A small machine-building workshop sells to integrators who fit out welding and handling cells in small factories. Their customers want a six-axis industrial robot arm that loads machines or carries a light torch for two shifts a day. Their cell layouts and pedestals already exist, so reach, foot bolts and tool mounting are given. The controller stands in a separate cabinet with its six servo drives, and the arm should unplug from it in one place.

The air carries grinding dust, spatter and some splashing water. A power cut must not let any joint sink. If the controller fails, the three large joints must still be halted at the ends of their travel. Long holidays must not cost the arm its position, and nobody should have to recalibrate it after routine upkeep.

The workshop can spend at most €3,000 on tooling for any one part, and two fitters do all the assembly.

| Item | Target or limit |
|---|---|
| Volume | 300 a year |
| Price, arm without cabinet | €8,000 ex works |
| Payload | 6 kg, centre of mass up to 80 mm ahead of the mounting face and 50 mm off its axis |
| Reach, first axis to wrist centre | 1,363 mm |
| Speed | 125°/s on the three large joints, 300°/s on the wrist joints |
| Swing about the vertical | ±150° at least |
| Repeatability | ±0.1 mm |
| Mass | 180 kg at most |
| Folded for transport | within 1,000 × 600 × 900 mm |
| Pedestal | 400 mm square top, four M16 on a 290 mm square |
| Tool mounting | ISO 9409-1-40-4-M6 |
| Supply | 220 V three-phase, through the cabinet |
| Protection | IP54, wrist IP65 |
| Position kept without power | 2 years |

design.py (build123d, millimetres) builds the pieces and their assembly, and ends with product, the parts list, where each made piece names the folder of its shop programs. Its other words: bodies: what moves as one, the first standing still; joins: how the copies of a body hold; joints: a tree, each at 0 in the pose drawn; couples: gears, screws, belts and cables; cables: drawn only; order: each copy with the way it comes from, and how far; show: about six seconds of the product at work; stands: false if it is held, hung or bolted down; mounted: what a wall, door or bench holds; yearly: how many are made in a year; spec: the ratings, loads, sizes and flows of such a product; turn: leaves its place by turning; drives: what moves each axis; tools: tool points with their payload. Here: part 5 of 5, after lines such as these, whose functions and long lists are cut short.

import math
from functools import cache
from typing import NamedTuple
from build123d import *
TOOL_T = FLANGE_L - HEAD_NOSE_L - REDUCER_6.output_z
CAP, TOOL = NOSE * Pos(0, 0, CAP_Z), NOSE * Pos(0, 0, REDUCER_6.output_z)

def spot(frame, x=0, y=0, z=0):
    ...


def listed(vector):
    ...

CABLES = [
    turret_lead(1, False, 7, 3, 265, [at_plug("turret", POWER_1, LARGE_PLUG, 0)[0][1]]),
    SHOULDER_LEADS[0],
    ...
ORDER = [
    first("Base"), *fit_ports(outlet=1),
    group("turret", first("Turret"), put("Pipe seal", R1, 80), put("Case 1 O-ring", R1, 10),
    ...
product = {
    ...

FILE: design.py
    "tools": [{"on": "Tool flange-1", "at": listed(spot(TOOL, z=TOOL_T)), "payload_kg": 6}],
    # Electrics. The controller stands in a cabinet of its own; all its rails come in at the connector on the base (16 A a pole).
    #   Motor rail: six servo drivers on a 310 V DC link from 220 V 3-phase, behind a 20 A breaker; each driver limits the current in its own cable.
    #   The cabinet's stop button drops their contactor and the brake rail.
    #   Brake rail: 24 V DC, 2.5 A, fused, one relay output for each brake. Encoder rail: 5 V DC, 1 A, through the encoder board and its 1.1 A resettable fuse.
    #   Backup rail: 3.6 V, 0.3 mA at most, for axes 1 to 4, from the battery pack (cable 14) alone, through a resistor and a diode. No other supply touches it, so the encoders
    #   see the cells' own voltage and warn when it falls. The pack is changed with the power on: it comes out on its hatch and is unplugged there.
    #   Axis 1: driver 1, 5.2 A rated, 15 A peak, brake 0.4 A: cable 1, 4 x 1 + 2 x 0.25 mm2. Encoder: cable 3, to board socket J1.
    #   Axis 2: driver 2, 6 A rated, 15 A peak, brake 0.6 A: cable 2 to its coupler and cable 23 from there, 4 x 1 + 2 x 0.25 mm2. Encoder: cable 4, to J2.
    #   Axis 3: driver 3, 4 A rated, 12 A peak, brake 0.4 A: cable 5, 4 x 0.5 + 2 x 0.2 mm2. Encoder: cable 6, to J3.
    #   Axis 4: driver 4, 1.6 A rated, 4.8 A peak, brake 0.3 A: cable 7, 6 x 0.25 mm2. Encoder: cable 8, to J4.
    #   Axes 5 and 6: drivers 5 and 6, 1.1 A rated, 3.3 A peak, brakes 0.25 A: cables 9 and 11, 6 x 0.25 mm2. Encoders: cables 10 and 12, to J5 and J6.
    #   These four end at the couplers in the elbow, and go on to the wrist as cables 19 to 22.
    #   Each encoder cable has three pairs (5 V, backup and RS-485) in a screen, which the board earths to the lid. Axes 5 and 6 leave the backup pair unused. Cable 13, screened too,
    #   takes 5 V and the six data pairs from J7 to the connector's signal insert and the drivers' encoder inputs.
    #   Earth: the fourth core of each motor cable earths its motor. Cables 15 to 18, 1.5 mm2, each end on a screw of their own: from the connector's earth
    #   contacts to the base and to the lower arm, from there to the elbow, and on to the wrist body (0.05 ohm in all). The robot has no fan and no other sensor.
    "cables": CABLES,
    "order": ORDER,
    "show": [
        {"move": {"shoulder": 75, "elbow": -75, "bend": 80}, "seconds": 1.2},
        {"move": {"turn": 50, "shoulder": 130, "elbow": -105, "bend": 55, "twist": 90}, "seconds": 1.1},
        {"move": {"turn": 0, "shoulder": 90, "elbow": -105, "roll": 150, "bend": 20}, "seconds": 1.1},
        {"move": {"turn": -60, "shoulder": 130, "elbow": -105, "roll": 180, "bend": -75, "twist": -180}, "seconds": 1.2},
        {"move": {"turn": 0, "shoulder": 0, "elbow": 0, "roll": 0, "bend": 0, "twist": 0}, "seconds": 1.6},
    ],
    "stands": False,
    "mounted": ["Base-1"],
    "spec": {"grams": 160000, "volts": 220, "mates": [["Tool flange-1", "PCD 40"]]},
}
